**Background**
We make motion components for machine builders. Many of their axes need a closed AC servo motor of 750 W that bolts straight to a machine or reducer and runs from an existing amplifier. We want to make this motor ourselves, at 30,000 a year. It is a middle-priced product: buyers compare prices, but a failed axis costs them more than the motor.

**Goals**
- 750 W continuous at 3000 r/min, from 103 V and 5.6 A.
- 7.2 N m peak, from at most 18 A; top speed 4500 r/min.
- Rotor inertia no more than 2 kg cm², for quick starts and stops.
- Smooth turning at a few r/min.
- Built-in position feedback, 10,000 counts a turn.
- Shaft load of 392 N sideways at the tip and 147 N along the axis, either way. Bearings last 15,000 h at 3000 r/min under the full side load.
- Feedback electronics can be changed without taking out the rotor.

**Constraints**
- Mounting: 80 mm square flange, pilot 70 h7 and 3 mm high, four M6 bolts on a 90 mm circle at 45°, tightened from behind. Plain shaft, 19 h6, 40 mm long from the mounting face.
- At most 160 mm long behind the mounting face. No rigid part more than 65 mm above the shaft axis. At most 3.5 kg.
- Insulation class B: winding rise below 80 K at full load on a 300 mm plate, in air of 40 °C.
- IP55, except at the shaft opening and the plugs.
- Two flying leads, each at least 250 mm long. Power: four-way plug, three phases and earth only. Feedback: nine-way plug, 5 V supply and one serial pair. Both have a pitch of about 4.2 mm. A pull of 50 N on either lead must not reach an electrical joint.
- The amplifier runs from 200 to 230 V mains and holds the overload trip.
- The volume pays for dies and moulds. We have no labour for winding by hand, and only one clean bench for fine alignment.

The designer's answer:

**Torque from a small, light rotor**

1. **Load cases.** 750 W at 3000 r/min is 750 / 314 = 2.39 N m. From 5.6 A that asks for 0.43 N m/A, so the 7.2 N m peak takes about 17 A of the 18 A allowed. At 4500 r/min the back-EMF is 0.43 / √3 × 471 = 117 V between lines, which an amplifier on 200 V mains can supply.

2. **Rotor 43 mm across, core 58 mm long.** At a given air-gap shear, torque goes with diameter squared times length.
   - A 36 mm rotor needs an 83 mm core, which makes the body 167 mm long. The limit is 160.
   - A 50 mm rotor needs only 43 mm, but its inertia reaches about 2.0 kg cm², the whole limit.
   - At 43 mm the core and the shaft inside it give 0.77 kg cm², the magnets 0.51 and the rest about 0.25: 1.5 in all. The shear is 2.39 / (2π × 0.0215² × 0.058) = 14 kPa, modest for a closed motor.

3. **Eight poles in two rows, turned 7.5° apart.** Twelve teeth and eight poles cog every 15°, so half of that sets one row against the other. The magnets are crowned for the same reason. At 4500 r/min each 8 g magnet pulls outward with 0.008 × 0.020 × 471² = 36 N. The bond carries this at 0.1 MPa over 370 mm², and a 0.2 mm glass-fibre wrap is the second hold.

**Winding twelve teeth without hands**

4. **A jointed core.** Each coil has 30 turns of 0.95 mm wire, and the copper fills about 48% of the slot. In a closed ring the nozzle would have to work through a 2.2 mm slot opening. Twelve loose teeth wind easily but must then be lined up to make a round bore. I lance the yoke between the teeth and leave a 0.5 mm hinge at the rim. Opened out straight, the core has nearly 10 mm between its shoes. It is then rolled shut and welded along one joint.

5. **Connections on a ring board.** Two pins per tooth carry the coil ends into a board that joins the phases in star. No coil wire is routed by hand.

**Getting the heat out**

6. **Stator shrunk in and potted.** The copper loses 3 × 5.6² × 0.43 Ω × 1.36 = 55 W hot, and I estimate 23 W in the iron. The 75.1 mm core goes into a 75 mm bore. At 150 °C the frame opens by 75 × 23e-6 × 130 = 0.22 mm, enough to drop the core in. Filled epoxy carries heat from the coil ends to the frame.

7. **Extruded aluminium frame between two die-cast ends.** A one-piece cast cup would need draft over 82.5 mm of bore, 2.2 mm a side at 1.5°, all to be machined away. A steel frame adds about 0.46 kg and takes the motor to the 3.5 kg limit. Reliefs in the section leave 5.3 mm from each M6 axis to the frame, so a 10 mm socket head fits. Four M4 × 95 screws tie the body together.

**Shaft loads and a disc that must not touch**

8. **Bearings 6004 in front, 6202 behind.** Their centres lie 7 and 100.5 mm behind the mounting face. The 392 N at the tip puts 392 × 140.5 / 93.5 = 589 N on the front bearing and 197 N on the rear. A 6204 would carry more, but at 47 mm it cannot pass the 44.6 mm stator bore. The 6004 is 42 mm, so the rotor draws out to the rear.

9. **The rear bearing is locked, the front one floats.** The code disc sits on the shaft's tail, so its gap must be set from the nearer bearing. A steel plate holds the rear outer ring. A wave washer preloads both bearings with 0.8 mm × 210 N/mm = 170 N.

10. **Shaft in C45.** The weakest section is the 19.5 mm grinding relief at the front bearing's shoulder. There 17.5 N m of bending gives 24 MPa. Tripled for the relief's sharp corners that is 72 MPa, against about 250 MPa for C45 in rotating bending.

11. **Optical encoder.** A magnet and sensor on the shaft end stand dirt better, but their angle error is usually several counts of 0.036°. A glass disc with 2500 lines, read four times a line, gives the 10,000 counts. The lines are 44 µm apart at the track, so the disc runs 0.25 mm from the detector, and a shim chosen for each motor sets that gap. The LED, its holder and the main board form one head, held by three screws.

**Two leads through a closed body**

12. **Power.** Four 0.75 mm² wires leave through a rubber bush on top of the frame. Three end in crimp pins on the ring board and the fourth on an earth lug screwed to bare metal. Resin buries the joints and the foot of the bush, which has to keep the pull off the crimps.

13. **Feedback.** The cable rises from a boss on the moulded cover through a grommet. A cable tie inside bears against the cover's wall.

14. **Seals.** A sponge gasket, 1.5 mm squeezed to 1.0, lies under the cover. Sealant fills the spigot gaps. The end faces stay bare and dry for the earth path.

**Making**
- Frame: extruded, sawn, bored, milled, painted; its front register finish-bored after potting.
- Flange and bracket: die-cast in A380, then turned and drilled.
- Laminations: 116 sheets of 0.5 mm, progressive die. Bearing retainer: stamped.
- Slot film, gasket and label: die-cut. Circuit boards: etched.
- Rotor cores and balance rings: sintered, bores ground.
- Shaft: turned and ground. Collar and disc hub: turned.
- Insulators, cover, outlet base and encoder parts: moulded. Grommet and bush: moulded nitrile.
- Bought: bearings, magnets, code disc, wave washer, electronic parts, plugs, screws.

**Assembly**
1. Stack and weld the core, open it, fit caps, film and pins, wind, roll shut, weld. Solder on the ring board.
2. Shrink the stator into the frame. Fit the outlet, power lead and earth lug, then pot. Plug the stator's bore, and finish-bore the front register true to the rear bore.
3. Build, magnetise and balance the rotor; press on the front bearing and collar.
4. Lock the rear bearing in its bracket and press this onto the shaft.
5. Enter the rotor from the rear; add washer, flange and tie screws.
6. On the clean bench fit the detector base, shim, hub and disc. Centre the disc by its track, cure the glue, plug on the head and store the angle offset.
7. Connect the feedback cable, fit gasket and cover, label, fit the plugs, test.

**Check against the brief**
- 750 W at 5.6 A: to be tested. I estimate 2.41 N m against 2.39, a thin margin, at about 90 V of the 103. A 31st turn would add 3%.
- 7.2 N m and 4500 r/min: to be tested; about 17 A and 117 V. Saturation isn't in the 17 A, and may take 7% of the torque per ampere at most. This has to be worked out before release; if it takes more, the coils need more turns.
- Inertia: met, about 1.5 kg cm².
- Smooth running: to be tested.
- 10,000 counts: met.
- Shaft loads: met for strength. Once hot, the preload falls to about 100 N, less than the 147 N pull. The shaft then moves forward by an estimated 0.16 mm at most, until the rear bearing stops it. That leaves 0.25 − 0.03 − 0.16 = 0.06 mm at the disc, to be tested, less the disc's wobble, for which the hub has no tolerance yet. If that is too little, the washer must keep more than 147 N when hot.
- Bearing life: met for fatigue, by calculation; the grease's life, with the frame near 95 °C, is to be worked out with the bearing maker and tested. With preload the front bearing sees about 660 N, so (9.95 / 0.66)³ million turns is 19,000 h. A constant full inward thrust on top would cut the rear bearing to about 14,000 h.
- Feedback service: met. The head lifts off, and a new one needs the angle offset stored again; changing the detector also means removing the hub and aligning again.
- Flange, pilot, bolts and shaft: met. The pilot is a full 70 mm over its rear 1.7 mm, with a lead-in step in front. The shaft is 19 mm over the 37 mm that stand out of the pilot.
- Length: met, 142.7 mm over the cover's screw heads. Height: met, 58 mm. Mass: met, 3.0 kg.
- Winding rise: to be tested; I estimate 68 K. Four power wires leave none for a thermistor, so protection rests on the amplifier.
- IP55: to be tested. The shaft has only a 0.4 mm running gap, which the brief allows.
- Leads: length met, about 290 and 280 mm; plugs met; 50 N pull to be tested at the motor and at the feedback plug, whose shell clamps the cable. In the motor only about 3 mm of each phase wire's insulation lies in resin, so what the bush doesn't hold reaches the crimps; the bush's grip has to be worked out before release. At the power plug the 50 N pull is missed: nothing clamps the wires there, so the plug's four crimps share the pull; if the earth's crimp pulls out, a fault in the winding's insulation can make the frame live. Before release the plug needs a clamp that grips all four wires and passes the pull to its housing, tested at 50 N. The housing has no rim for a clamp to hold, and its latch must stay free, so that hold has still to be worked out; the model doesn't have this clamp.
- Labour: met for winding, which is done by machine. The single clean bench is to be tested: 4,000 h a year in two shifts leaves 8 min a motor for both alignments, the detector's and the disc's, and their steps have still to be timed.
- Price: not costed; this must be done before dies are ordered.

Three more trade-offs remain. The potted stator cannot be rewound. With the frame at 100 °C the stator's shrink fit falls from 0.10 to about 0.04 mm, and to nothing at the ends of the tolerances; the resin must then hold it. On the 15 mm of bore behind the stack the peak torque puts about 0.06 MPa, little for epoxy, but the bond's hold after heat cycles is to be tested. The frame's front register has to be bored a second time, after potting: the core swells it by a calculated 0.06 mm, and the core's tolerance of ±0.045 mm shifts that by 0.045 × 0.06 / 0.10 = 0.027 mm either way, more than the spigot's 0.01 mm of play. The widest register is then 75 + 0.019 + 0.06 + 0.027 = 75.11 mm, so a cut to 75.3 mm cleans it up, and the flange's spigot is turned to 75.29 mm.

design.py (build123d, millimetres) builds the pieces and their assembly, and ends with product, the parts list, where each made piece names the folder of its shop programs. Its other words: bodies: what moves as one, the first standing still; joins: how the copies of a body hold; joints: a tree, each at 0 in the pose drawn; cables: drawn only; order: each copy with the way it comes from, and how far; show: about six seconds of the product at work; stands: false if it is held, hung or bolted down; mounted: what a wall, door or bench holds; in_place: wound, tied or threaded where it sits; carries: the load of its use; yearly: how many are made in a year; spec: the ratings, loads, sizes and flows of such a product; drives: what moves each axis; tools: tool points with their payload; tolerances: datums, sizes and fits that matter, by piece. Part 1 of 2:

FILE: design.py
"""AC servo motor: 750 W, 3000 r/min, 103 V, 5.6 A, 80 mm flange, optical encoder, two flying leads.

In the pieces of the motor z runs along the shaft toward the rear and y is up.
A name that ends in _AT is a distance behind the mounting face.
"""
import math

from build123d import *


# Section of the body
SQUARE = 80
TOP_FLAT, SIDE_FLAT = 51, 42
RELIEF_SLOPE, RELIEF_R, BODY_EDGE_R = 30, 4, 1
CAST_DRAFT, CORE_DRAFT, MOULD_DRAFT, LEAST_DRAFT = 1.5, 3, 1, 0.5
LEAD_IN, EDGE_BREAK = 0.5, 0.3
SLIP, MOULD_PLAY = 0.04, 0.2  # play of a small locating fit, machined and moulded
SPIGOT_PLAY = 0.01  # the end shields in the frame, H6/js6 on the sizes as drawn
STATOR_SHRINK = 0.1  # on the diameter; 0.04 of it is left with the frame at 100 C
ROTOR_PRESS = 0.03  # on the diameter, ground on ground; a core slips at 140 N m
STAINLESS_PRESS = 0.05  # the collar and the balance rings, which grow more than the shaft as it warms
SQUEEZE = 0.3  # by which a rubber seal is larger than its hole, and its bore smaller than its lead
CLEAR = {2: 2.2, 3: 3.4, 4: 4.5}  # clearance holes by thread
PITCH = {2: 0.4, 3: 0.5, 4: 0.7}
PAN_HEAD = (5.6, 2.4)  # ISO 7045 M3

# Front flange: the usual 80 mm servo flange, pilot 70 h7, four M6 bolts on a 90 circle
FLANGE_T, FLANGE_R = 8, 6.5
NECK_FLAT, NECK_SET_IN = 24, 0.8
PILOT_D, PILOT_H, PILOT_STEP, PILOT_CHAMFER = 70, 3, 1, 0.3
BOLT_CIRCLE, BOLT_HOLE = 90, 6.6
SHAFT_OPENING = 25.6
FRONT_SPIGOT_H, SPIGOT_WALL = 2.5, 2.4
FRONT_BOSS_D, FRONT_BOSS_AT, FRONT_RIBS, FRONT_RIB_AT, FRONT_FLOOR_AT = 49, 11.5, 8, 10, 1.2
LOBE_CORE_D, LOBE_CORE_DEPTH = 3.4, 8
RIB_T, POCKET_R, POCKET_CORNER_R = 2, 1, 1.5
TIE_X, TIE_Y, TIE_M, TIE_L = 20.7, 35, 4, 95

# Frame
FRAME_AT, FRAME_L = 12, 82.5
FRAME_BORE, FRAME_REAR_BORE = 75, 74
REGISTER_D, REGISTER_L = 75.3, 2.8  # the front register, finish-bored after potting, as the shrunk-in stator opens it by 0.03 to 0.09
FRONT_SPIGOT_D, REAR_SPIGOT_D = REGISTER_D - SPIGOT_PLAY, FRAME_REAR_BORE - SPIGOT_PLAY
EARTH, EARTH_AT, EARTH_POCKET_W = (-35.3, 18.1), 88, 6.8  # the earth point, in a pocket of the rear end
EARTH_M, EARTH_SCREW_L, EARTH_THREAD_L, EARTH_HOLE_L = 3, 8, 7.5, 9
LUG_T, LUG_D, LUG_L, LUG_BARREL_D, LUG_BARREL_L, LUG_HEADING = 0.8, 5.6, 11, 3.2, 5, 24

# Stator: a jointed core, whose 12 teeth hang together by thin hinges at the rim. It is opened out straight and wound there,
# with 10 mm between the shoes for the nozzle; then it is rolled shut on a mandrel and welded along its one open joint.
TEETH, SHEETS, SHEET_T = 12, 116, 0.5
STACK_AT, STACK_L = 18.5, SHEETS * SHEET_T
STACK_END = STACK_AT + STACK_L
STATOR_BORE, TOOTH_W, SLOT_OPENING = 44.6, 5.2, 2.2
SHOE_TIP, SHOE_BACK, SLOT_BOTTOM, SLOT_R = 23, 23.6, 32.6, 0.4  # from the axis
HINGE_W, HINGE_RELIEF, JOINT_GAP = 0.5, (2, 1), 0.02
HINGE_RELIEF_R = (FRAME_BORE + STATOR_SHRINK - HINGE_RELIEF[1]) / 2 - HINGE_W
WELD_NOTCH_R, CAP_PEG_Y, CAP_PEG_HOLE, CAP_PEG_D, CAP_PEG_H = 0.8, 34.4, 1.6, 1.5, 2
HALF_PITCH = 180 / TEETH

# Insulation, class B: film lines each slot from end to end and laps the end caps, and resin fills the rest
LINER_T, LINER_R, LINER_LAP, LINER_PLAY = 0.25, 0.25, 1.5, 0.02
LINER_L, COIL_PLAY = STACK_L + 2 * LINER_LAP, 0.1
BRIDGE_H, BRIDGE_R, CHEEK_H = 2.4, 0.9, 8
INNER_CHEEK, OUTER_CHEEK, PIN_BLOCK = (10.8, 1, 6), (5, 1.2, CHEEK_H), (12.4, 3, 3.2)
RESIN_FROM, RESIN_TO, RESIN_GAP = STACK_AT - CHEEK_H, 91.5, 0.5

# Winding: four coils a phase give 0.43 N m/A at the shaft of the hot motor, and 0.43 ohm. At 5.6 A the copper loses 55 W hot and the iron 23 W;
# on the usual 300 mm plate the frame then rises by about 55 K and the winding by 68 K, of the 80 K of class B.
TURNS, MAGNET_WIRE, END_BUILD = 30, 0.95, 4.7  # layers of 8, 7, 8, 5 and 2 turns
COIL_PIN_X, COIL_PIN_Y, COIL_PIN_D, COIL_PIN_SINK, COIL_PIN_GRIP, COIL_PIN_TIP = 4.3, 34.05, 1.2, 2.4, 0.04, 0.7
PIN_WRAPS = 3
BOARD_T = 1.6
RING_BOARD_D, RING_BOARD_BORE, RING_BOARD_HOLE = 72, 47, 1.6
RING_BOARD_AT = STACK_END + CHEEK_H
PHASE_TOOTH = {"U": 2, "V": 1, "W": 0}  # the tooth at which each phase begins

# Bearings: bore, outside, width, outside of the inner ring, ball. The front one passes the stator's bore, so the rotor draws out to the rear.
FRONT_BEARING, FRONT_BEARING_AT = (20, 42, 12, 27.2, 6.35), 1  # 6004, floats; 19,000 h at the full side load
REAR_BEARING, REAR_BEARING_AT = (15, 35, 11, 21.4, 6), 95  # 6202, locked
REAR_BEARING_END = REAR_BEARING_AT + REAR_BEARING[2]
BEARING_GRIP, BEARING_PLAY = 0.01, 0.01  # k5 on the shaft, H6 in the brackets
RING_PROUD = 0.25  # the rear outer ring stands 0.08 to 0.3 out of its seat, and the retainer springs down on it with 350 N or more
WAVE_D, WAVE_BORE, WAVE_T, WAVES = 41.4, 34.4, 0.5, 4
WAVE_ROOM, WAVE_FREE = 1.5, 2.3  # 210 N/mm: 170 N as drawn, less as the balls seat and the frame warms; the rear bearing takes the thrust

# Shaft: 19 h6 x 40, plain
SHAFT_D, SHAFT_L, COLLAR_D = 19, 40, 24.8
COLLAR_BORE, COLLAR_L = FRONT_BEARING[0] + BEARING_GRIP - STAINLESS_PRESS, PILOT_H + FRONT_BEARING_AT
SHOULDER_D, CORE_SEAT_D, NECK_D, TAIL_D, TAIL_AT = 27, 24, 20, 10, 114.5
CENTRE_D, CENTRE_MOUTH, CENTRE_DEPTH = 2.5, 5.3, 6  # DIN 332 A 2.5
TAIL_M, TAIL_THREAD_L, TAIL_HOLE_L, TAIL_MOUTH = 4, 9, 12, 5.6
RELIEF_W, RELIEF_DEPTH, SEAT_SHORT = 1.5, 0.25, 0.3  # grinding reliefs

# Rotor: 8 poles in two staggered rows
POLES, ROWS, STAGGER = 8, 2, 7.5
CORE_D, CORE_L, CORE_RIB_W, CORE_RIB_H = 37, STACK_L / ROWS, 1.5, 0.6
ROTOR_D, MAGNET_ARC, MAGNET_EDGE, MAGNET_L, BOND = 43, 40, 1.8, CORE_L - 0.2, 0.02
WRAP_T = 0.2
BALANCE_D, BALANCE_T, BALANCE_BORE = 42, 3, CORE_SEAT_D + ROTOR_PRESS - STAINLESS_PRESS

# Rear bracket
BRACKET_AT, BRACKET_T = FRAME_AT + FRAME_L, 7.5
BRACKET_FACE = REAR_BEARING_AT + RING_PROUD - BRACKET_AT  # the turned inner face
REAR_SPIGOT_H, WEB_T, REAR_BOSS_D, REAR_LIP_BORE = 2, 3, 42, 29
MOUNT_AT, POST_CIRCLE, POST_D, POST_START, POST_M = 108.5, 50, 7.6, 30, 3
TIE_SINK_D, TIE_SINK = 7.5, 4.3
LOCATOR_R, LOCATOR_D, LOCATOR_L, LOCATOR_HOLE = 20.6, 2, 18, 2.02  # two dowels, for the retainer inside and the encoder base outside
LOCATOR_RIDGE_D = 2.1  # over the ridges of a dowel's middle third
RETAINER_T, RETAINER_D, RETAINER_BORE, RETAINER_EAR_R, RETAINER_LOBE_R = 2, 41, 29, 6, 4.2

# Encoder: 2500 lines, 10,000 counts a turn. The shadow of lines 44 um apart fades out at 1.1 mm, so the disc's chrome side runs close
# over the detector; the shim under the hub is chosen for each motor, 0.1 to 0.9 in steps of 0.05, to give that gap within 0.03.
READ_GAP, SHIM_T = 0.25, 0.5
HUB_AT = REAR_BEARING_END + SHIM_T
HUB_NOSE_D, HUB_FLANGE_D, HUB_FLANGE_T, HUB_L, HUB_END_T = 20, 24, 1.5, 11, 2
DISC_D, DISC_BORE, DISC_T, TRACK_R = 39, 16, 1, 17.5
DISC_FLOAT = 0.4  # on the hub's pilot, so that the track can be centred before the glue is cured
ENCODER_D, BASE_T, BASE_BORE, BASE_SPIGOT_H, THIN_WALL = 57, 2, 21, 1.7, 1.6
HOLDER_AT, HOLDER_H, HOLDER_BOSS_D, SCREW_HOLE = MOUNT_AT + BASE_T, 11, 6.4, 3.2
ARM_W, POCKET_D, POCKET_H = 19, 7.2, 5.8
PEG_HOLE, PEG_H, GUIDE_PEG_H = 2, 1.2, 4.5
PEG_D = PEG_HOLE - MOULD_PLAY
DOWEL_R, DOWEL_ANGLES, DOWEL_BOSS_D = 26, (210, 330), 3.4
DETECTOR_W, DETECTOR_FROM, DETECTOR_TO, DETECTOR_T = 19, 13, 24.6, 1.2
DETECTOR_PEGS = [(-7, 15.6), (7, 15.6)]
CHIP_W, CHIP_H = 5, 0.9
DISC_AT = HOLDER_AT + DETECTOR_T + CHIP_H + READ_GAP
LINK_NETS = ["Z", "B", "A", "LED", "+5V", "GND", "U", "V", "W"]
LINK_Y, LINK_PINS, LINK_PITCH, LINK_PIN_D, LINK_HOLE = 22.7, len(LINK_NETS), 1.27, 0.45, 0.65
LINK_BODY, LINK_SOCKET_H, LINK_MATED = 2.1, 4.4, 3
LINK_CONTACT_D, LINK_THROAT, LINK_THROAT_L, LINK_SLIT = 0.95, 0.4, 0.8, 0.2
LINK_SLOT, LINK_WINDOW = (12.6, 1.6), (12.2, 2.7)
LED_D, LED_L, LED_LENS, LED_RIM_D, LED_RIM_T, LED_SINK = 4.7, 4.6, 1.2, 5.4, 0.4, 1  # TO-46
LED_PITCH, LED_LEAD_D, LED_HOLE = 2.54, 0.45, 0.7
MAIN_BOARD_AT, MAIN_BOARD_D = HOLDER_AT + HOLDER_H, 58
SOCKET_Y, SOCKET_PINS, SOCKET_PITCH, SOCKET_PIN_D, SOCKET_HOLE = -14, 5, 2, 0.6, 0.75  # JST PH
SOCKET, SOCKET_WALL, SOCKET_FLOOR, SOCKET_PLUG_H = (11.9, 4.5, 6), 0.5, 1.2, 6.8

# Cover
BODY_L, COVER_AT, COVER_WALL = 142, 103, 2.5
COVER_L = BODY_L - COVER_AT
COVER_PROUD, RIM_PROUD, RIM_H, COVER_DRAFT, COVER_EDGE_R = 0.6, 1, 3, 0.7, 0.7
COVER_SCREW_X, COVER_SCREW_Y, COVER_M, COVER_SCREW_L = 36, 17.8, 3, 45
RECESS_DEPTH, RECESS_R, WASHER_D, WASHER_T = 2.7, 5, 6.5, 1
COLUMN_R, STOP_D, STOP_SEAT_D, STOP_SINK = 4.3, 5.5, 5.8, 1
BOSS_W, BOSS_TOP, BOSS_FROM, BOSS_TO, BOSS_SLOPE = 23, 49, 122.5, 141, 20
CABLE_AT, CABLE_D, CORE_WIRE_D = 133, 7, 1
WELL, WELL_R, WELL_HOLE, BARB = (18, 11), 2.5, 9, 0.8
GROMMET_TAIL, BARB_L, STRAP, STRAP_HEAD = 7, 1, (2.5, 1.1), (3.6, 4.4, 4.4)
STRAP_AT = BARB_L + 2 * SLIP + STRAP[0] / 2  # under the cover's wall
GASKET_T, GASKET_BORE, GASKET_HOLE = 1.5, 70, STOP_D + 2 * MOULD_PLAY  # closed-cell sponge, squeezed to 1.0: by 23 to 41% over the sheet's tolerance

# Power outlet
OUTLET_AT, OUTLET_BASE, OUTLET_WALL, OUTLET_COLLAR = 88.5, (33, 16, 4), 1.8, 1.1
BUSH_NECK, BUSH_HEAD, BUSH_SEAM = (18.6, 7.4, 4), (20.8, 9.4, 10), (16, 0.6, 0.3)
WINDOW, BUSH_FOOT_R = (17, 4), 35.6
WIRE_D, WIRE_PITCH, SLEEVE_D = 2, 4.3, 8.2
LEAD_JOINT_Y, LEAD_PIN_D, LEAD_BARREL_D, LEAD_BARREL_L = 28.5, 1.5, 2.8, 4  # where each phase wire's crimp pin enters its socket
LABEL, LABEL_AT = (30, 24, 0.1), 28

# Plugs: 4.2 pitch, Mini-Fit 2 x 2 for power and Mini Universal 3 x 3 for the encoder
PLUG_PITCH, SILO_W, SILO_L, CAVITY_D = 4.2, 3.5, 9, 2.6
CONTACT_L, CONTACT_BORE, CONTACT_SINK = 14, 2, 0.8
POWER_PLUG = (9.6, 10.6)
SIGNAL_PLUG, SIGNAL_PLUG_FROM, PLUG_RIM = (13.2, 13), 14.8, (14.8, 1.5)
LATCH_W, LATCH_T, LATCH_L, LATCH_GAP = 3.6, 1.3, 16, 2.4
SHELL_H, SHELL_NOSE, SHELL_W, SHELL_STEPS, PLUG_PAD = 18, 11, 16.8, (7, 13, 18), (10, 1.8, 7)
SHELL_SCREW_X, SHELL_SCREW_Z, SHELL_SINK, SHELL_NUT_SINK, SHELL_M = 5.9, 3.5, 1.6, 3.2, 2
SHELL_HEAD_D, SHELL_NUT_AF, SHELL_WALL, SHELL_TONGUE = 4.4, 4.05, 1.8, (1.2, 1, 8)
SHELL_BITE = 0.6  # by which the shut clamp's bore is smaller than the cable

# Tolerances: the lengths that set the wave washer's room and the stack's outside (each plus or minus), and the position of seats and registers
LENGTH_BAND, STACK_BAND, COAXIAL = 0.03, 0.045, 0.02
SEAT_BAND = [-BEARING_PLAY, 0.016 - BEARING_PLAY]  # H6 on the bearing's own size

AXIS_H = SQUARE / 2 + RIM_PROUD
ON_BASE = (Align.CENTER, Align.CENTER, Align.MIN)
UNDER_TOP = (Align.CENTER, Align.CENTER, Align.MAX)


def tan(degrees):
    return math.tan(math.radians(degrees))


def polar(r, degrees):
    return r * math.cos(math.radians(degrees)), r * math.sin(math.radians(degrees))


def corners(x, y):
    return [(x, y), (-x, y), (-x, -y), (x, -y)]


def row(count, pitch):
    return [(k - (count - 1) / 2) * pitch for k in range(count)]


def grid(count):
    return [(x, y) for y in row(count, PLUG_PITCH) for x in row(count, PLUG_PITCH)]


def tooth_angle(k):
    """How far tooth k is turned from straight up; a slot lies under the outlet."""
    return HALF_PITCH * (2 * k + 1)


def on_tooth(k, x, y):
    spot = Vector(x, y).rotate(Axis.Z, tooth_angle(k))
    return spot.X, spot.Y


def slot_side(y, off):
    """The x at y of a line that keeps off the middle of the slot beside a tooth."""
    return y * tan(HALF_PITCH) - off / math.cos(math.radians(HALF_PITCH))


BOLTS = corners(*polar(BOLT_CIRCLE / 2, 45))
TIES = corners(TIE_X, TIE_Y)
COVER_SCREWS = corners(COVER_SCREW_X, COVER_SCREW_Y)
POST_ANGLES = [POST_START + 120 * k for k in range(3)]
POSTS = [polar(POST_CIRCLE / 2, angle) for angle in POST_ANGLES]
DOWELS = [polar(DOWEL_R, angle) for angle in DOWEL_ANGLES]
RETAINER_ANGLES = [angle + 60 for angle in POST_ANGLES]
RETAINER_SCREWS = [polar(POST_CIRCLE / 2, angle) for angle in RETAINER_ANGLES]
LOCATORS = [polar(LOCATOR_R, angle) for angle in POST_ANGLES[:2]]
CAP_PINS = [(x, COIL_PIN_Y) for x in (COIL_PIN_X, -COIL_PIN_X)]
COIL_PINS = [on_tooth(k, *spot) for k in range(TEETH) for spot in CAP_PINS]
WIRE_X = dict(zip(("earth", "U", "W", "V"), row(4, WIRE_PITCH)))
PHASE_PADS = {phase: (WIRE_X[phase], LEAD_JOINT_Y - LEAD_BARREL_L / 2) for phase in PHASE_TOOTH}
LUG_SEAT = Pos(*EARTH, EARTH_AT) * Rot(0, 0, LUG_HEADING)
LINK_SPOTS = [(x, LINK_Y) for x in row(LINK_PINS, LINK_PITCH)]
LED_SPOTS = [(x, TRACK_R) for x in row(2, LED_PITCH)]
SOCKET_SPOTS = [(x, SOCKET_Y) for x in row(SOCKET_PINS, SOCKET_PITCH)]


def half_section(points):
    """The (radius, z) outline of a round piece."""
    with BuildSketch(Plane.XZ) as section:
        Polygon(*points, align=None)
    return section.sketch


def outline_points(grow=0.0, set_in=0.0):
    """Corners (x, y, radius) of the body's section: a square, relieved over the four bolts."""
    half, top = SQUARE / 2 + grow, TOP_FLAT / 2 + grow
    side = SIDE_FLAT / 2 + grow * tan(45 - RELIEF_SLOPE / 2)
    edge = max(BODY_EDGE_R + grow, BODY_EDGE_R)
    quarter = [(half, NECK_FLAT / 2, 0)] if set_in else []
    quarter += [(half - set_in, side + set_in * tan(RELIEF_SLOPE), edge), (top, side + (half - top) * tan(RELIEF_SLOPE), RELIEF_R - grow), (top, half, edge)]
    upper = quarter + [(-x, y, r) for x, y, r in reversed(quarter)]
    return upper + [(-x, -y, r) for x, y, r in upper]


def rounded_polygon(points):
    with BuildSketch() as polygon:
        Polygon(*[p[:2] for p in points], align=None)
        for x, y, radius in points:
            if radius:
                fillet(polygon.vertices().sort_by_distance((x, y, 0))[0], radius)
    return polygon.sketch


def sharp_corners(sketch):
    """The vertices at which an outline has a kink."""
    kinks = []
    for vertex in sketch.vertices():
        ways = [edge.tangent_at(end) for edge in sketch.edges() for end in (0, 1) if (edge @ end - Vector(vertex)).length < 1e-4]
        if ways[0].cross(ways[1]).length > 0.01:
            kinks.append(vertex)
    return kinks


def level_edges(part, z):
    return part.edges().filter_by(Plane.XY).filter_by_position(Axis.Z, z - 1e-3, z + 1e-3)


def body_outline(grow=0.0, set_in=0.0):
    return rounded_polygon(outline_points(grow, set_in))


def sector_pockets(inner_d, outer_d, ribs, start, z, bosses=()):
    """The pockets between a casting's hub, rim and ribs; a boss on a rib runs (from radius, to radius, angle)."""
    with BuildSketch(Plane.XY.offset(z)) as pockets:
        Circle(outer_d / 2)
        Circle(inner_d / 2, mode=Mode.SUBTRACT)
        with PolarLocations(outer_d / 2, ribs, start):
            Rectangle(outer_d, RIB_T, mode=Mode.SUBTRACT)
        for inner, outer, angle in bosses:
            with PolarLocations((inner + outer) / 2, 1, angle):
                SlotCenterToCenter(outer - inner, POST_D, mode=Mode.SUBTRACT)
        fillet(sharp_corners(pockets), POCKET_CORNER_R)
    return pockets.sketch


def flange_plate():
    with BuildSketch() as plate:
        RectangleRounded(SQUARE, SQUARE, FLANGE_R)
    return plate.sketch


def pilot_profile():
    """From the rim of the pilot's front face out to the mounting face."""
    r, c, step = PILOT_D / 2, PILOT_CHAMFER, PILOT_STEP
    return [(r - step - c, -PILOT_H), (r - step, c - PILOT_H), (r - step, step - PILOT_H), (r - c, step - PILOT_H), (r, step + c - PILOT_H), (r, 0)]


def make_front_flange():
    spigot_r, spigot_top = FRONT_SPIGOT_D / 2, FRAME_AT + FRONT_SPIGOT_H
    seat_r, seat_floor = (FRONT_BEARING[1] + BEARING_PLAY) / 2, FRONT_BEARING_AT - WAVE_ROOM
    boss_top, rim_r = FRONT_BOSS_AT, FRAME_BORE / 2 - SPIGOT_WALL
    lean = tan(CORE_DRAFT)
    with BuildPart() as flange:
        extrude(flange_plate(), FLANGE_T, taper=CAST_DRAFT)
        extrude(body_outline(set_in=NECK_SET_IN), FRAME_AT, taper=CAST_DRAFT)
        revolve(half_section([(0, -PILOT_H), *pilot_profile(), (0, 0)]), Axis.Z)
        revolve(half_section([(0, FRAME_AT), (spigot_r, FRAME_AT), (spigot_r, spigot_top - LEAD_IN), (spigot_r - LEAD_IN, spigot_top), (0, spigot_top)]), Axis.Z)
        # Room for the coil ends, and ribbed pockets round the bearing boss
        boss_r = FRONT_BOSS_D / 2 - LEAD_IN
        room = [(0, spigot_top), (0, boss_top), (boss_r, boss_top), (boss_r + (boss_top - FRONT_RIB_AT) * lean, FRONT_RIB_AT),
                (rim_r - (spigot_top - FRONT_RIB_AT) * lean, FRONT_RIB_AT), (rim_r, spigot_top)]
        revolve(half_section(room), Axis.Z, mode=Mode.SUBTRACT)
        pockets = sector_pockets(FRONT_BOSS_D, 2 * (rim_r - LEAD_IN), FRONT_RIBS, 0, FRONT_RIB_AT)
        extrude(pockets, FRONT_RIB_AT - FRONT_FLOOR_AT, dir=(0, 0, -1), taper=CORE_DRAFT, mode=Mode.SUBTRACT)
        fillet(level_edges(flange, FRONT_FLOOR_AT), POCKET_R)
        with Locations(*[(x, y, FRAME_AT) for x, y in COVER_SCREWS]):
            Cone(LOBE_CORE_D / 2 - LOBE_CORE_DEPTH * lean, LOBE_CORE_D / 2, LOBE_CORE_DEPTH, align=UNDER_TOP, mode=Mode.SUBTRACT)
        # Bearing seat and the running gap round the shaft
        seat = [(0, -PILOT_H), (SHAFT_OPENING / 2, -PILOT_H), (SHAFT_OPENING / 2, seat_floor), (seat_r, seat_floor),
                (seat_r, boss_top - LEAD_IN), (seat_r + LEAD_IN, boss_top), (0, boss_top)]
        revolve(half_section(seat), Axis.Z, mode=Mode.SUBTRACT)
        with Locations(*BOLTS):
            Cylinder(BOLT_HOLE / 2, FLANGE_T, align=ON_BASE, mode=Mode.SUBTRACT)
        with Locations(*TIES):
            Cylinder(TIE_M / 2, FRAME_AT, align=ON_BASE, mode=Mode.SUBTRACT)
        # The cut edges that a hand meets are broken: the rim of the mounting face, its holes, and the shaft opening
        chamfer(level_edges(flange, 0).filter_by(lambda e: (e @ 0).length > PILOT_D / 2 + EDGE_BREAK), EDGE_BREAK)
        chamfer(level_edges(flange, FLANGE_T).filter_by(lambda e: e.is_closed), EDGE_BREAK)
        chamfer(level_edges(flange, -PILOT_H).sort_by(SortBy.RADIUS)[0], EDGE_BREAK)
    return flange.part


def frame_bore_profile():
    """From the front end to the rear; the stack stops on the step."""
    register, front, rear, step = REGISTER_D / 2, FRAME_BORE / 2, FRAME_REAR_BORE / 2, STACK_END - FRAME_AT
    return [(register + PILOT_CHAMFER, 0), (register, PILOT_CHAMFER), (register, REGISTER_L), (front, REGISTER_L), (front, step), (rear, step), (rear, FRAME_L - PILOT_CHAMFER), (rear + PILOT_CHAMFER, FRAME_L)]


def earth_pocket(z):
    """Round the earth screw, and along its lug into the bore."""
    with BuildSketch(Plane.XY.offset(z)) as pocket:
        with Locations(Vector(EARTH) + polar(LUG_L / 2, LUG_HEADING)):
            SlotCenterToCenter(LUG_L, EARTH_POCKET_W, LUG_HEADING)
    return pocket.sketch


def make_frame():
    with BuildPart() as frame:
        extrude(body_outline(), FRAME_L)
        revolve(half_section([(0, 0), *frame_bore_profile(), (0, FRAME_L)]), Axis.Z, mode=Mode.SUBTRACT)
        with Locations(*TIES):
            Cylinder(CLEAR[TIE_M] / 2, FRAME_L, align=ON_BASE, mode=Mode.SUBTRACT)
        with BuildSketch(Plane.XZ.offset(-SQUARE / 2)):
            with Locations((0, OUTLET_AT - FRAME_AT)):
                SlotOverall(*WINDOW)
        extrude(amount=SQUARE / 4, mode=Mode.SUBTRACT)
        # Earth point
        extrude(earth_pocket(EARTH_AT - FRAME_AT), BRACKET_AT - EARTH_AT, mode=Mode.SUBTRACT)
        with Locations((*EARTH, EARTH_AT - FRAME_AT)):
            Cylinder(EARTH_M / 2, EARTH_THREAD_L, align=UNDER_TOP, mode=Mode.SUBTRACT)
            Cylinder((EARTH_M - PITCH[EARTH_M]) / 2, EARTH_HOLE_L, align=UNDER_TOP, mode=Mode.SUBTRACT)
    return frame.part


def make_rear_bracket():
    spigot_r, rim_r = REAR_SPIGOT_D / 2, FRAME_REAR_BORE / 2 - SPIGOT_WALL
    seat_r, face = (REAR_BEARING[1] + BEARING_PLAY) / 2, BRACKET_FACE
    seat_floor, mount, floor = REAR_BEARING_END - BRACKET_AT, MOUNT_AT - BRACKET_AT, BRACKET_T - WEB_T
    with BuildPart() as bracket:
        extrude(Plane.XY.offset(BRACKET_T) * body_outline(), BRACKET_T, dir=(0, 0, -1), taper=CAST_DRAFT)
        # Spigot, ribbed pockets, bearing boss and the three posts of the encoder
        revolve(half_section([(0, 0), (0, -REAR_SPIGOT_H), (spigot_r - LEAD_IN, -REAR_SPIGOT_H), (spigot_r, LEAD_IN - REAR_SPIGOT_H), (spigot_r, 0)]), Axis.Z)
        room = [(0, -REAR_SPIGOT_H), (rim_r, -REAR_SPIGOT_H), (rim_r - (REAR_SPIGOT_H + face) * tan(CORE_DRAFT), face), (0, face)]
        revolve(half_section(room), Axis.Z, mode=Mode.SUBTRACT)
        bosses = [(0, POST_CIRCLE / 2, angle) for angle in POST_ANGLES + RETAINER_ANGLES]
        pockets = sector_pockets(REAR_BOSS_D, 2 * (rim_r - LEAD_IN), 2 * len(POSTS), POST_START, face, bosses)
        extrude(pockets, floor - face, taper=CORE_DRAFT, mode=Mode.SUBTRACT)
        fillet(level_edges(bracket, floor), POCKET_R)
        with BuildSketch(Plane.XY.offset(BRACKET_T)) as boss:
            Circle(REAR_BOSS_D / 2)
            with PolarLocations(POST_CIRCLE / 4, len(POSTS), POST_START):
                SlotCenterToCenter(POST_CIRCLE / 2, POST_D)
            fillet(sharp_corners(boss), 2 * POCKET_R)
        extrude(amount=mount - BRACKET_T, taper=CORE_DRAFT)
        fillet(level_edges(bracket, BRACKET_T).filter_by(lambda e: math.hypot(e.center().X, e.center().Y) < rim_r), POCKET_R)
        seat = [(0, face), (seat_r + LEAD_IN, face), (seat_r, face + LEAD_IN), (seat_r, seat_floor), (REAR_LIP_BORE / 2, seat_floor), (REAR_LIP_BORE / 2, mount), (0, mount)]
        revolve(half_section(seat), Axis.Z, mode=Mode.SUBTRACT)
        with Locations(Plane.XY.offset(BRACKET_T)):
            with Locations(*TIES):
                CounterBoreHole(CLEAR[TIE_M] / 2, TIE_SINK_D / 2, TIE_SINK, BRACKET_T)
            with Locations(*COVER_SCREWS):
                CounterBoreHole(COVER_M / 2, STOP_SEAT_D / 2, STOP_SINK, BRACKET_T)
        for spots, d in ((POSTS, POST_M), (RETAINER_SCREWS, CLEAR[POST_M]), (LOCATORS, LOCATOR_D)):
            with Locations(*spots):
                Cylinder(d / 2, mount, align=ON_BASE, mode=Mode.SUBTRACT)
    return bracket.part


def make_retainer():
    """Locks the rear bearing's outer ring; it drops over the two dowels, and is tapped for screws from the rear"""
    with BuildPart() as retainer:
        with BuildSketch() as plate:
            Circle(RETAINER_D / 2)
            with PolarLocations(POST_CIRCLE / 4, len(RETAINER_ANGLES), RETAINER_ANGLES[0]):
                SlotCenterToCenter(POST_CIRCLE / 2, 2 * RETAINER_EAR_R)
            with Locations(*LOCATORS):
                Circle(RETAINER_LOBE_R)
            fillet(sharp_corners(plate), RETAINER_T)
            Circle(RETAINER_BORE / 2, mode=Mode.SUBTRACT)
            for spots, d in ((RETAINER_SCREWS, POST_M), (LOCATORS, CLEAR[LOCATOR_D])):
                with Locations(*spots):
                    Circle(d / 2, mode=Mode.SUBTRACT)
        extrude(amount=RETAINER_T)
    return retainer.part


def make_dowel():
    """Centre-grooved pin, whose ridges grip the bracket; the three of them are drawn as one swelling"""
    r, third = LOCATOR_D / 2, LOCATOR_L / 3
    with BuildPart() as dowel:  # ISO 8742
        Cylinder(r, LOCATOR_L, align=ON_BASE)
        chamfer(dowel.edges().filter_by(GeomType.CIRCLE), PILOT_CHAMFER)
        revolve(half_section([(0, third), (r, third), (LOCATOR_RIDGE_D / 2, LOCATOR_L / 2), (r, 2 * third), (0, 2 * third)]), Axis.Z)
    return dowel.part


def slot_points():
    """Corners (x, y, radius) of the slot that points up; its mouth runs into the bore."""
    flank = [Vector(TOOTH_W / 2, y).rotate(Axis.Z, HALF_PITCH) for y in (SLOT_BOTTOM, SHOE_BACK)]
    left = [*[(p.X, p.Y, SLOT_R) for p in flank], (-SLOT_OPENING / 2, SHOE_TIP, SLOT_R), (-SLOT_OPENING / 2, STATOR_BORE / 2 - SLOT_OPENING / 2, 0)]
    return [(0, SLOT_BOTTOM / math.cos(math.radians(HALF_PITCH)), 0), *left, *[(-x, y, r) for x, y, r in reversed(left)]]


def make_lamination():
    """One sheet of the jointed core, as it is stamped and as it lies when rolled shut; the open joint is at the bottom"""
    slot = rounded_polygon(slot_points())
    with BuildPart() as lamination:
        with BuildSketch():
            Circle((FRAME_BORE + STATOR_SHRINK) / 2)
            Circle(STATOR_BORE / 2, mode=Mode.SUBTRACT)
            with PolarLocations(0, TEETH):
                add(slot, mode=Mode.SUBTRACT)
            with PolarLocations(FRAME_BORE / 2, TEETH, HALF_PITCH):
                Circle(WELD_NOTCH_R, mode=Mode.SUBTRACT)
            with PolarLocations(CAP_PEG_Y, TEETH, HALF_PITCH):
                Circle(CAP_PEG_HOLE / 2, mode=Mode.SUBTRACT)
            # The yoke is lanced from each slot to a relief, which leaves the hinge; a weld notch takes the place of the last hinge
            with PolarLocations(HINGE_RELIEF_R, TEETH):
                SlotOverall(*HINGE_RELIEF, 90, mode=Mode.SUBTRACT)
                Rectangle(HINGE_RELIEF_R - SLOT_BOTTOM, JOINT_GAP, align=(Align.MAX, Align.CENTER), mode=Mode.SUBTRACT)
            with Locations((0, -FRAME_BORE / 2)):
                Circle(WELD_NOTCH_R, mode=Mode.SUBTRACT)
        extrude(amount=SHEET_T)
    return lamination.part


def liner_corners(inset=0.0):
    """Beside a tooth that points up: along the shoe, up the flank, along the yoke, and down the middle of the slot."""
    flank, shoe, yoke = TOOTH_W / 2 + LINER_PLAY + inset, SHOE_BACK + LINER_PLAY + inset, SLOT_BOTTOM - LINER_PLAY - inset
    edge, tip = SHOE_BACK + LINER_PLAY, SHOE_BACK + LINER_PLAY + LINER_T + COIL_PLAY + inset * math.sin(math.radians(HALF_PITCH))
    return [(slot_side(edge, COIL_PLAY), shoe), (flank, shoe), (flank, yoke), (slot_side(yoke, COIL_PLAY + inset), yoke), (slot_side(tip, COIL_PLAY + inset), tip)]


def make_slot_liner():
    """Wraps one side of a coil; its flap is folded down after winding, and parts the phases. z = 0 is the middle of the stack"""
    outer, inner = [[(*spot, radius if 0 < k < 4 else 0) for k, spot in enumerate(liner_corners(inset))] for inset, radius in ((0, LINER_R + LINER_T), (LINER_T, LINER_R))]
    with BuildPart() as liner:
        extrude(rounded_polygon(outer + inner[::-1]), LINER_L / 2, both=True)
    return liner.part


def make_insulator():
    """End cap of one tooth, pegged to the core; z = 0 lies on the end of the stack. The rear caps take the coils' pins and carry the board"""
    with BuildPart() as insulator:
        with BuildSketch(Plane.XZ.offset(-SHOE_BACK + LEAD_IN)) as bridge:
            Trapezoid(TOOTH_W, BRIDGE_H, 90 - LEAST_DRAFT, align=(Align.CENTER, Align.MIN))
            fillet(bridge.vertices().group_by(Axis.Y)[-1], BRIDGE_R)
        extrude(amount=SHOE_BACK - SLOT_BOTTOM - 2 * LEAD_IN)
        for (width, thickness, height), y, side in ((INNER_CHEEK, SHOE_BACK, Align.MAX), (OUTER_CHEEK, SLOT_BOTTOM, Align.MIN), (PIN_BLOCK, SLOT_BOTTOM, Align.MIN)):
            with BuildSketch():
                with Locations((0, y)):
                    Rectangle(width, thickness, align=(Align.CENTER, side))
            extrude(amount=height, taper=LEAST_DRAFT)
        with Locations((0, CAP_PEG_Y)):
            Cylinder(CAP_PEG_D / 2, CAP_PEG_H, align=UNDER_TOP)
        chamfer(insulator.edges().sort_by(Axis.Z)[0], PILOT_CHAMFER)
        with Locations(*[(x, y, PIN_BLOCK[2]) for x, y in CAP_PINS]):
            Cylinder((COIL_PIN_D - COIL_PIN_GRIP) / 2, COIL_PIN_SINK, align=UNDER_TOP, mode=Mode.SUBTRACT)
    return insulator.part


COIL_WINDOW = (TOOTH_W + 2 * (2 * LINER_PLAY + LINER_T), STACK_L + 2 * (BRIDGE_H + LINER_PLAY))


def coil_outside():
    """A coil with its two ends, which are wrapped round the pins."""
    width, length = COIL_WINDOW
    stand_off, wrap_from = LINER_PLAY + LINER_T + COIL_PLAY, STACK_L / 2 + PIN_BLOCK[2] + PILOT_CHAMFER
    with BuildPart() as coil:
        for y in (SHOE_BACK + stand_off, SLOT_BOTTOM - stand_off):
            side = slot_side(y, LINER_T + 2 * COIL_PLAY) - width / 2
            end = min(side, END_BUILD)
            with BuildSketch(Plane.XZ.offset(-y)):
                RectangleRounded(width + 2 * side, length + 2 * end, BRIDGE_R + end)
        loft(ruled=True)
        with Locations(*[(x, y, wrap_from) for x, y in CAP_PINS]):
            Cylinder(COIL_PIN_D / 2 + MAGNET_WIRE, PIN_WRAPS * MAGNET_WIRE, align=ON_BASE)
            with Locations((0, 0, MAGNET_WIRE / 2)):
                Box(MAGNET_WIRE, 3 * MAGNET_WIRE, MAGNET_WIRE, align=(Align.CENTER, Align.MAX, Align.MIN))
    return coil.part


def make_coil():
    """One tooth coil; z = 0 is the middle of the stack"""
    with BuildPart() as coil:
        add(coil_outside())
        with BuildSketch(Plane.XZ):
            RectangleRounded(*COIL_WINDOW, BRIDGE_R)
        extrude(amount=-SLOT_BOTTOM, mode=Mode.SUBTRACT)
        with Locations(*CAP_PINS):
            Cylinder(COIL_PIN_D / 2 + BOND, STACK_L, align=ON_BASE, mode=Mode.SUBTRACT)
    return coil.part


def make_coil_pin():
    """z = 0 lies on the end of the stack; the pointed tip finds its hole in the board"""
    foot = PIN_BLOCK[2] - COIL_PIN_SINK
    with BuildPart() as pin:
        with Locations((0, 0, foot)):
            Cylinder(COIL_PIN_D / 2, CHEEK_H + BOARD_T + COIL_PIN_TIP - foot, align=ON_BASE)
        chamfer(pin.edges().sort_by(Axis.Z)[-1], COIL_PIN_D / 3)
    return pin.part


def make_connection_board():
    """Joins the twelve coils in star and carries the sockets of the three phase wires"""
    with BuildPart() as board:
        with BuildSketch():
            Circle(RING_BOARD_D / 2)
            Circle(RING_BOARD_BORE / 2, mode=Mode.SUBTRACT)
            with Locations(*COIL_PINS, *PHASE_PADS.values()):
                Circle(RING_BOARD_HOLE / 2, mode=Mode.SUBTRACT)
        extrude(amount=BOARD_T)
    return board.part


def make_lead_socket():
    """Stands on the connection board with its mouth toward the outlet; the origin is the middle of the mouth"""
    stand = OUTLET_AT - RING_BOARD_AT - BOARD_T
    with BuildPart() as socket:
        with BuildSketch(Plane.XZ):
            Circle(LEAD_BARREL_D / 2)
            Rectangle(WIRE_D, stand, align=(Align.CENTER, Align.MAX))
        extrude(amount=LEAD_BARREL_L)
        with Locations((0, -LEAD_BARREL_L / 2, -stand)):
            Cylinder(COIL_PIN_D / 2, BOARD_T + LEAD_IN, align=UNDER_TOP)
        with Locations(Rot(-90, 0, 0)):
            CounterSinkHole(LEAD_PIN_D / 2 + BOND, LEAD_BARREL_D / 2 - PILOT_CHAMFER, LEAD_BARREL_L, 90)
    return socket.part


def make_lead_pin():
    """Crimped on a phase wire; the origin is the shoulder of its barrel, and the pin points to -y"""
    with BuildPart() as pin:
        with BuildSketch(Plane.XZ):
            Circle(LEAD_PIN_D / 2)
        extrude(amount=LEAD_BARREL_L - LEAD_IN)
        chamfer(pin.edges().sort_by(Axis.Y)[0], LEAD_IN)
        with BuildSketch(Plane.XZ):
            Circle(LEAD_BARREL_D / 2)
        extrude(amount=-LEAD_BARREL_L)
        with Locations(Plane.XZ.offset(-LEAD_BARREL_L)):
            Cylinder(WIRE_D / 2, LEAD_BARREL_L - LEAD_IN, align=ON_BASE, mode=Mode.SUBTRACT)
    return pin.part


def earth_way():
    """(point, direction) along the earth wire: out of its lug, over the board, and round a bend of three diameters to the bush."""
    along, bend = Vector(*polar(1, LUG_HEADING)), 3 * WIRE_D
    barrel = [(LUG_SEAT * Pos(length, 0, LUG_BARREL_D / 2 + SLIP)).position for length in (LUG_L - LUG_BARREL_L / 2, LUG_L + 1)]
    foot = Vector(WIRE_X["earth"], BUSH_FOOT_R - 1, OUTLET_AT)
    return [*[(point, along) for point in barrel], (foot - (bend, 0) + polar(bend, LUG_HEADING - 90), along), (foot, Vector(0, 1))]


def make_stator_resin():
    """Poured under vacuum round a mandrel, with the stator in the frame. It carries the coil ends' heat to the frame, closes the slots,
    and holds the board, the crimp barrels of the power wires and the foot of their bush"""
    bore, boss, rim = STATOR_BORE / 2, FRONT_BOSS_D / 2 + RESIN_GAP, FRAME_BORE / 2 - SPIGOT_WALL - RESIN_GAP
    over_boss, over_spigot, front, rear = FRONT_BOSS_AT + RESIN_GAP, FRAME_AT + FRONT_SPIGOT_H + RESIN_GAP, FRAME_BORE / 2 - BOND, FRAME_REAR_BORE / 2 - BOND
    slot, coil, cap, pin = rounded_polygon(slot_points()), coil_outside(), make_insulator(), make_coil_pin()
    socket, bush, lug, way = make_lead_socket(), make_outlet_bush(), make_earth_lug(), earth_way()
    with BuildPart() as tooth:
        with Locations((0, 0, STACK_AT + STACK_L / 2)):
            add(coil)
        with Locations((0, 0, STACK_END), Location((0, 0, STACK_AT), (0, 180, 0))):
            add(cap)
        with Locations(*[(x, y, STACK_END) for x, y in CAP_PINS]):
            add(pin)
    with BuildPart() as resin:
        revolve(half_section([(bore, STACK_AT), (bore, over_boss), (boss, over_boss), (boss + RESIN_GAP, RESIN_FROM), (rim, RESIN_FROM), (rim, over_spigot),
                              (front, over_spigot), (front, STACK_AT)]), Axis.Z)
        revolve(half_section([(bore, STACK_END), (rear, STACK_END), (rear, RESIN_TO), (bore, RESIN_TO)]), Axis.Z)
        with BuildSketch(Plane.XY.offset(STACK_AT)):
            with PolarLocations(0, TEETH):
                add(slot)
            RegularPolygon(SHOE_BACK - LINER_PLAY, TEETH, major_radius=False, mode=Mode.INTERSECT)
            Circle(bore, mode=Mode.SUBTRACT)
        extrude(amount=STACK_L)
        extrude(earth_pocket(EARTH_AT), BRACKET_AT - EARTH_AT)
        with Locations((0, 0, RESIN_TO)):
            Cylinder(FRAME_REAR_BORE / 2 + PILOT_CHAMFER, BRACKET_T, align=ON_BASE, mode=Mode.SUBTRACT)
        # What it encloses: the liners' ends, the wound teeth and the board
        with BuildSketch(Plane.XY.offset(STACK_AT - LINER_LAP)):
            RegularPolygon(SLOT_BOTTOM + LINER_PLAY, TEETH, major_radius=False)
            RegularPolygon(SHOE_BACK - LINER_PLAY, TEETH, major_radius=False, mode=Mode.SUBTRACT)
        extrude(amount=LINER_L, mode=Mode.SUBTRACT)
        with PolarLocations(0, TEETH, HALF_PITCH):
            add(tooth.part, mode=Mode.SUBTRACT)
        with BuildSketch(Plane.XY.offset(RING_BOARD_AT)):
            Circle(RING_BOARD_D / 2)
            Circle(RING_BOARD_BORE / 2, mode=Mode.SUBTRACT)
        extrude(amount=BOARD_T, mode=Mode.SUBTRACT)
        # The phase wires with their pins and sockets, and the bush
        with Locations(*[(WIRE_X[phase], LEAD_JOINT_Y, OUTLET_AT) for phase in PHASE_TOOTH]):
            add(socket, mode=Mode.SUBTRACT)
            Cylinder(LEAD_BARREL_D / 2 + BOND, 2 * (LEAD_BARREL_L + BOND), rotation=(90, 0, 0), mode=Mode.SUBTRACT)
            Cylinder(WIRE_D / 2 + BOND, SQUARE / 4, rotation=(-90, 0, 0), align=ON_BASE, mode=Mode.SUBTRACT)
        with Locations((0, 0, OUTLET_AT)):
            add(bush, mode=Mode.SUBTRACT)
        # The earth wire with its lug and screw
        with BuildLine() as path:
            Line(way[0][0] - way[0][1] * LUG_BARREL_L / 2, way[0][0])
            for (start, first), (end, last) in zip(way, way[1:]):
                Spline(start, end, tangents=(first, last))
            Line(end, end + last * 2 * WIRE_D)
        with BuildSketch(Plane(path.line @ 0, z_dir=path.line % 0)):
            Circle(WIRE_D / 2 + 2 * SLIP)
        sweep(path=path.line, mode=Mode.SUBTRACT)
        with Locations(LUG_SEAT):
            add(lug, mode=Mode.SUBTRACT)
            Cylinder(WASHER_D / 2, LUG_T + WASHER_T, align=ON_BASE, mode=Mode.SUBTRACT)
            Cylinder(PAN_HEAD[0] / 2, LUG_T + WASHER_T + PAN_HEAD[1], align=ON_BASE, mode=Mode.SUBTRACT)
    return resin.part


def shaft_steps():
    """(diameter, from, to) of each step, from the tip to the tail."""
    front_end, rear_end = FRONT_BEARING_AT + FRONT_BEARING[2], REAR_BEARING_END - SEAT_SHORT
    core_from, core_to = STACK_AT - BALANCE_T, STACK_END + BALANCE_T + LEAD_IN
    return [(SHAFT_D, -SHAFT_L, -PILOT_H), (FRONT_BEARING[0] + BEARING_GRIP, -PILOT_H, front_end),
            (SHOULDER_D, front_end, core_from), (CORE_SEAT_D + ROTOR_PRESS, core_from, core_to), (NECK_D, core_to, REAR_BEARING_AT),
            (REAR_BEARING[0] + BEARING_GRIP, REAR_BEARING_AT, rear_end), (TAIL_D - BEARING_PLAY, rear_end, TAIL_AT)]


def shaft_reliefs():
    """(diameter of the seat, from) of the grinding reliefs at the shoulders."""
    steps = shaft_steps()
    return [(steps[1][0], steps[1][2] - RELIEF_W), *[(steps[k][0], steps[k][1]) for k in (3, 5, 6)]]


def shaft_profile():
    """(radius, z) from the tip to the tail, with a lead-in on each step."""
    steps, points = shaft_steps(), []
    sizes = [0, *[d for d, _, _ in steps], 0]
    for (d, start, end), before, after in zip(steps, sizes, sizes[2:]):
        r, rise, fall = d / 2, min((d - before) / 2, LEAD_IN), min((d - after) / 2, LEAD_IN)
        points += [(r - rise, start), (r, start + LEAD_IN)] if rise > 0 else [(r, start)]
        points += [(r, end - LEAD_IN), (r - fall, end)] if fall > 0 else [(r, end)]
    return [p for p, q in zip(points, [None, *points]) if q is None or math.dist(p, q) > 1e-6]


def make_shaft():
    with BuildPart() as shaft:
        revolve(half_section([(0, -SHAFT_L), *shaft_profile(), (0, TAIL_AT)]), Axis.Z)
        for d, z in shaft_reliefs():
            revolve(half_section([(d / 2 - RELIEF_DEPTH, z), (d / 2, z), (d / 2, z + RELIEF_W), (d / 2 - RELIEF_DEPTH, z + RELIEF_W)]), Axis.Z, mode=Mode.SUBTRACT)
        with Locations(Location((0, 0, -SHAFT_L), (180, 0, 0))):
            CounterSinkHole(CENTRE_D / 2, CENTRE_MOUTH / 2, CENTRE_DEPTH, 60)
        with Locations((0, 0, TAIL_AT)):
            CounterSinkHole(TAIL_M / 2, TAIL_MOUTH / 2, TAIL_THREAD_L, 60)
            Hole((TAIL_M - PITCH[TAIL_M]) / 2, TAIL_HOLE_L)
    return shaft.part


def make_shaft_collar():
    """Pressed on against the front bearing; it runs in the flange's opening with a narrow gap."""
    return make_ring(COLLAR_D, COLLAR_BORE, COLLAR_L, PILOT_CHAMFER)


def core_outline():
    with BuildSketch() as outline:
        Circle(CORE_D / 2)
        with PolarLocations(CORE_D / 2, POLES, 180 / POLES):
            Rectangle(2 * CORE_RIB_H, CORE_RIB_W)
    return outline.sketch


def make_rotor_core():
    """Back iron of one row of magnets, with ribs that space them"""
    with BuildPart() as core:
        extrude(core_outline(), CORE_L)
        Hole(CORE_SEAT_D / 2)
        chamfer(core.edges().filter_by(GeomType.CIRCLE).filter_by(lambda e: e.radius < CORE_SEAT_D / 2 + BOND), LEAD_IN)
    return core.part

def make_magnet():
    """Crowned against cogging"""
    seat, edge = CORE_D / 2 + BOND, MAGNET_ARC / 2
    with BuildPart() as magnet:
        with BuildSketch():
            with BuildLine():
                inner = ThreePointArc(polar(seat, -edge), (seat, 0), polar(seat, edge))
                crown = ThreePointArc(polar(seat + MAGNET_EDGE, -edge), (ROTOR_D / 2, 0), polar(seat + MAGNET_EDGE, edge))
                Line(inner @ 0, crown @ 0)
                Line(inner @ 1, crown @ 1)
            make_face()
        extrude(amount=MAGNET_L / 2, both=True)
    return magnet.part


def make_ring(outside, bore, height, edge=0.0):
    with BuildPart() as ring:
        Cylinder(outside / 2, height, align=ON_BASE)
        Hole(bore / 2)
        if edge:
            chamfer(ring.edges().filter_by(GeomType.CIRCLE), edge)
    return ring.part


def make_balance_ring():
    """Closes the magnets at each end; it is spot-drilled to balance the rotor"""
    with BuildPart() as ring:
        Cylinder(BALANCE_D / 2, BALANCE_T, align=ON_BASE)
        Hole(BALANCE_BORE / 2)
        chamfer(ring.edges().filter_by(GeomType.CIRCLE).sort_by(SortBy.RADIUS)[:2], PILOT_CHAMFER)
    return ring.part


def make_magnet_wrap():
    return make_ring(ROTOR_D + 2 * (BOND + WRAP_T), ROTOR_D + 2 * BOND, STACK_L)


def make_inner_ring(bearing):
    bore, outside, width, shoulder, ball = bearing
    with BuildPart() as ring:
        add(make_ring(shoulder, bore, width))
        with Locations((0, 0, width / 2)):
            Torus((bore + outside) / 4, ball / 2 + SLIP, mode=Mode.SUBTRACT)
    return ring.part


def make_outer_ring(bearing):
    bore, outside, width, shoulder, ball = bearing
    with BuildPart() as ring:
        add(make_ring(outside, shoulder + 0.2, width, PILOT_CHAMFER))
        with Locations((0, 0, width / 2)):
            Torus((bore + outside) / 4, ball / 2)
    return ring.part


def make_wave_washer():
    """Drawn at its free height; it preloads both bearings"""
    r, swing = (WAVE_D + WAVE_BORE) / 4, (WAVE_FREE - WAVE_T) / 2
    with BuildPart() as washer:
        with BuildLine() as wave:
            Spline(*[(*polar(r, a), swing * math.cos(math.radians(WAVES * a))) for a in range(0, 360, 9)], periodic=True)
        with BuildSketch(Plane.XZ):
            with Locations((r, swing)):
                Rectangle((WAVE_D - WAVE_BORE) / 2, WAVE_T)
        sweep(path=wave.line, binormal=Edge.make_circle(r, Plane.XY.offset(1000)))
    return washer.part


def hub_profile():
    """(radius, z) of the outside, from the nose to the end."""
    seat, c = DISC_AT - HUB_AT, PILOT_CHAMFER
    nose, flange, pilot = HUB_NOSE_D / 2, HUB_FLANGE_D / 2, (DISC_BORE - DISC_FLOAT) / 2
    return [(nose - c, 0), (nose, c), (nose, seat - HUB_FLANGE_T), (flange, seat - HUB_FLANGE_T), (flange, seat), (pilot, seat), (pilot, HUB_L - c), (pilot - c, HUB_L)]


def make_disc_hub():
    """Carries the code disc, and clamps the rear bearing's inner ring"""
    with BuildPart() as hub:
        revolve(half_section([(0, 0), *hub_profile(), (0, HUB_L)]), Axis.Z)
        with Locations(Rot(180, 0, 0)):
            CounterSinkHole(TAIL_D / 2, TAIL_D / 2 + LEAD_IN, HUB_L - HUB_END_T, 90)
        Hole(CLEAR[TAIL_M] / 2)
    return hub.part


def make_shim():
    return make_ring(HUB_NOSE_D, TAIL_D + MOULD_PLAY / 2, SHIM_T)


def make_code_disc():
    return make_ring(DISC_D, DISC_BORE, DISC_T)


def make_encoder_base():
    """Sits on the bracket's two dowels by reamed holes; the detector board is aligned to these holes under a camera, and then bonded"""
    spigot_r = (REAR_LIP_BORE - MOULD_PLAY) / 2
    with BuildPart() as base:
        with BuildSketch():
            Circle(ENCODER_D / 2)
            Circle(BASE_BORE / 2, mode=Mode.SUBTRACT)
            for spots, hole in ((POSTS, SCREW_HOLE), (DOWELS, PEG_HOLE), (LOCATORS, LOCATOR_HOLE)):
                with Locations(*spots):
                    Circle(hole / 2, mode=Mode.SUBTRACT)
            with Locations((0, LINK_Y)):
                SlotOverall(*LINK_SLOT, mode=Mode.SUBTRACT)
        extrude(amount=BASE_T)
        spigot = [(spigot_r - THIN_WALL, 0), (spigot_r - THIN_WALL, -BASE_SPIGOT_H), (spigot_r - LEAD_IN, -BASE_SPIGOT_H), (spigot_r, LEAD_IN - BASE_SPIGOT_H), (spigot_r, 0)]
        revolve(half_section(spigot), Axis.Z)
        with Locations(*DETECTOR_PEGS):
            Cylinder(PEG_D / 2, BASE_T + PEG_H, align=ON_BASE)
    return base.part


def make_led_holder():
    """Dust ring round the disc, with the LED's pocket over the track; z = 0 carries the main board"""
    with BuildPart() as holder:
        with BuildSketch():
            Circle(ENCODER_D / 2)
        extrude(amount=-HOLDER_H, taper=MOULD_DRAFT)
        with BuildSketch(Plane.XY.offset(-HOLDER_H)) as room:
            Circle(ENCODER_D / 2 - THIN_WALL)
            for angle, r, d in [*[(a, POST_CIRCLE / 2, HOLDER_BOSS_D) for a in POST_ANGLES], *[(a, DOWEL_R, DOWEL_BOSS_D) for a in DOWEL_ANGLES]]:
                with PolarLocations(r + d / 2, 1, angle):
                    SlotCenterToCenter(d, d, mode=Mode.SUBTRACT)
            fillet(sharp_corners(room), LEAD_IN)
        extrude(amount=HOLDER_H, taper=MOULD_DRAFT, mode=Mode.SUBTRACT)
        with BuildSketch():
            with Locations((0, TRACK_R - POCKET_D / 2 - LEAD_IN)):
                RectangleRounded(ARM_W, ENCODER_D, POCKET_D / 2, align=(Align.CENTER, Align.MIN))
            Circle((ENCODER_D - THIN_WALL) / 2, mode=Mode.INTERSECT)
            with Locations((0, LINK_Y)):
                RectangleRounded(*LINK_WINDOW, LEAD_IN, mode=Mode.SUBTRACT)
        extrude(amount=-THIN_WALL)
        with Locations((0, TRACK_R)):
            Cone(POCKET_D / 2 - POCKET_H * tan(MOULD_DRAFT), POCKET_D / 2, POCKET_H, align=UNDER_TOP)
            CounterBoreHole((LED_D + MOULD_PLAY) / 2, (LED_RIM_D + MOULD_PLAY) / 2, LED_SINK, POCKET_H)
        with Locations(*POSTS):
            Cone(SCREW_HOLE / 2 + HOLDER_H * tan(LEAST_DRAFT), SCREW_HOLE / 2, HOLDER_H, align=UNDER_TOP, mode=Mode.SUBTRACT)
        with Locations(*[(x, y, -HOLDER_H) for x, y in DOWELS]):
            Cylinder(PEG_D / 2, HOLDER_H + PEG_H, align=ON_BASE)
            # These pegs find the base before the link's pins reach their socket
            Cone(PEG_D / 2 - GUIDE_PEG_H * tan(LEAST_DRAFT), PEG_D / 2, GUIDE_PEG_H, align=UNDER_TOP)
        chamfer(level_edges(holder, -HOLDER_H - GUIDE_PEG_H), PILOT_CHAMFER)
    return holder.part


def make_led():
    """z = 0 is the seat of its rim; it shines toward -z"""
    with BuildPart() as led:
        Cylinder(LED_D / 2, LED_L, align=UNDER_TOP)
        fillet(led.edges().sort_by(Axis.Z)[0], LED_LENS)
        Cylinder(LED_RIM_D / 2, LED_RIM_T, align=ON_BASE)
        with GridLocations(LED_PITCH, 0, 2, 1):
            Cylinder(LED_LEAD_D / 2, LED_SINK + BOARD_T + LEAD_IN, align=ON_BASE)
    return led.part


def make_detector_board():
    """Carries the photodiode array under the disc"""
    with BuildPart() as board:
        with BuildSketch():
            with Locations((0, (DETECTOR_FROM + DETECTOR_TO) / 2)):
                Rectangle(DETECTOR_W, DETECTOR_TO - DETECTOR_FROM)
            for spots, hole in ((DETECTOR_PEGS, PEG_HOLE), (LINK_SPOTS, LINK_HOLE)):
                with Locations(*spots):
                    Circle(hole / 2, mode=Mode.SUBTRACT)
        extrude(amount=DETECTOR_T)
    return board.part


def make_detector():
    with BuildPart() as chip:
        Box(CHIP_W, CHIP_W, CHIP_H, align=ON_BASE)
    return chip.part


def make_board_link():
    """Long pin header that plugs into the main board's socket; z = 0 lies on the detector board"""
    with BuildPart() as link:
        Box(LINK_PINS * LINK_PITCH, LINK_BODY, LINK_BODY, align=ON_BASE)
        with Locations(*[(x, 0, -DETECTOR_T - LEAD_IN) for x, _ in LINK_SPOTS]):
            Cylinder(LINK_PIN_D / 2, LEAD_IN + HOLDER_H - LINK_SOCKET_H + LINK_MATED, align=ON_BASE)
    return link.part


def make_link_socket():
    """z = 0 lies on the underside of the main board"""
    with BuildPart() as socket:
        Box(LINK_PINS * LINK_PITCH, LINK_BODY, LINK_SOCKET_H, align=UNDER_TOP)
        with GridLocations(LINK_PITCH, 0, LINK_PINS, 1):
            Hole(LINK_CONTACT_D / 2)
    return socket.part


def make_link_contact():
    """Slit into two jaws, which grip the pin in a throat behind the funnel"""
    depth = LINK_MATED + LEAD_IN
    with BuildPart() as contact:
        Cylinder(LINK_CONTACT_D / 2, LINK_SOCKET_H, align=UNDER_TOP)
        Cylinder(LINK_PIN_D / 2, BOARD_T + LEAD_IN, align=ON_BASE)
        with Locations(Location((0, 0, -LINK_SOCKET_H), (180, 0, 0))):
            CounterSinkHole(LINK_THROAT / 2, LINK_PIN_D, depth, 90)
            Box(LINK_BODY, LINK_SLIT, depth, align=UNDER_TOP, mode=Mode.SUBTRACT)
            with Locations((0, 0, -depth)):
                Cylinder(LINK_PIN_D / 2 + SLIP, depth - LINK_THROAT_L, align=ON_BASE, mode=Mode.SUBTRACT)
    return contact.part
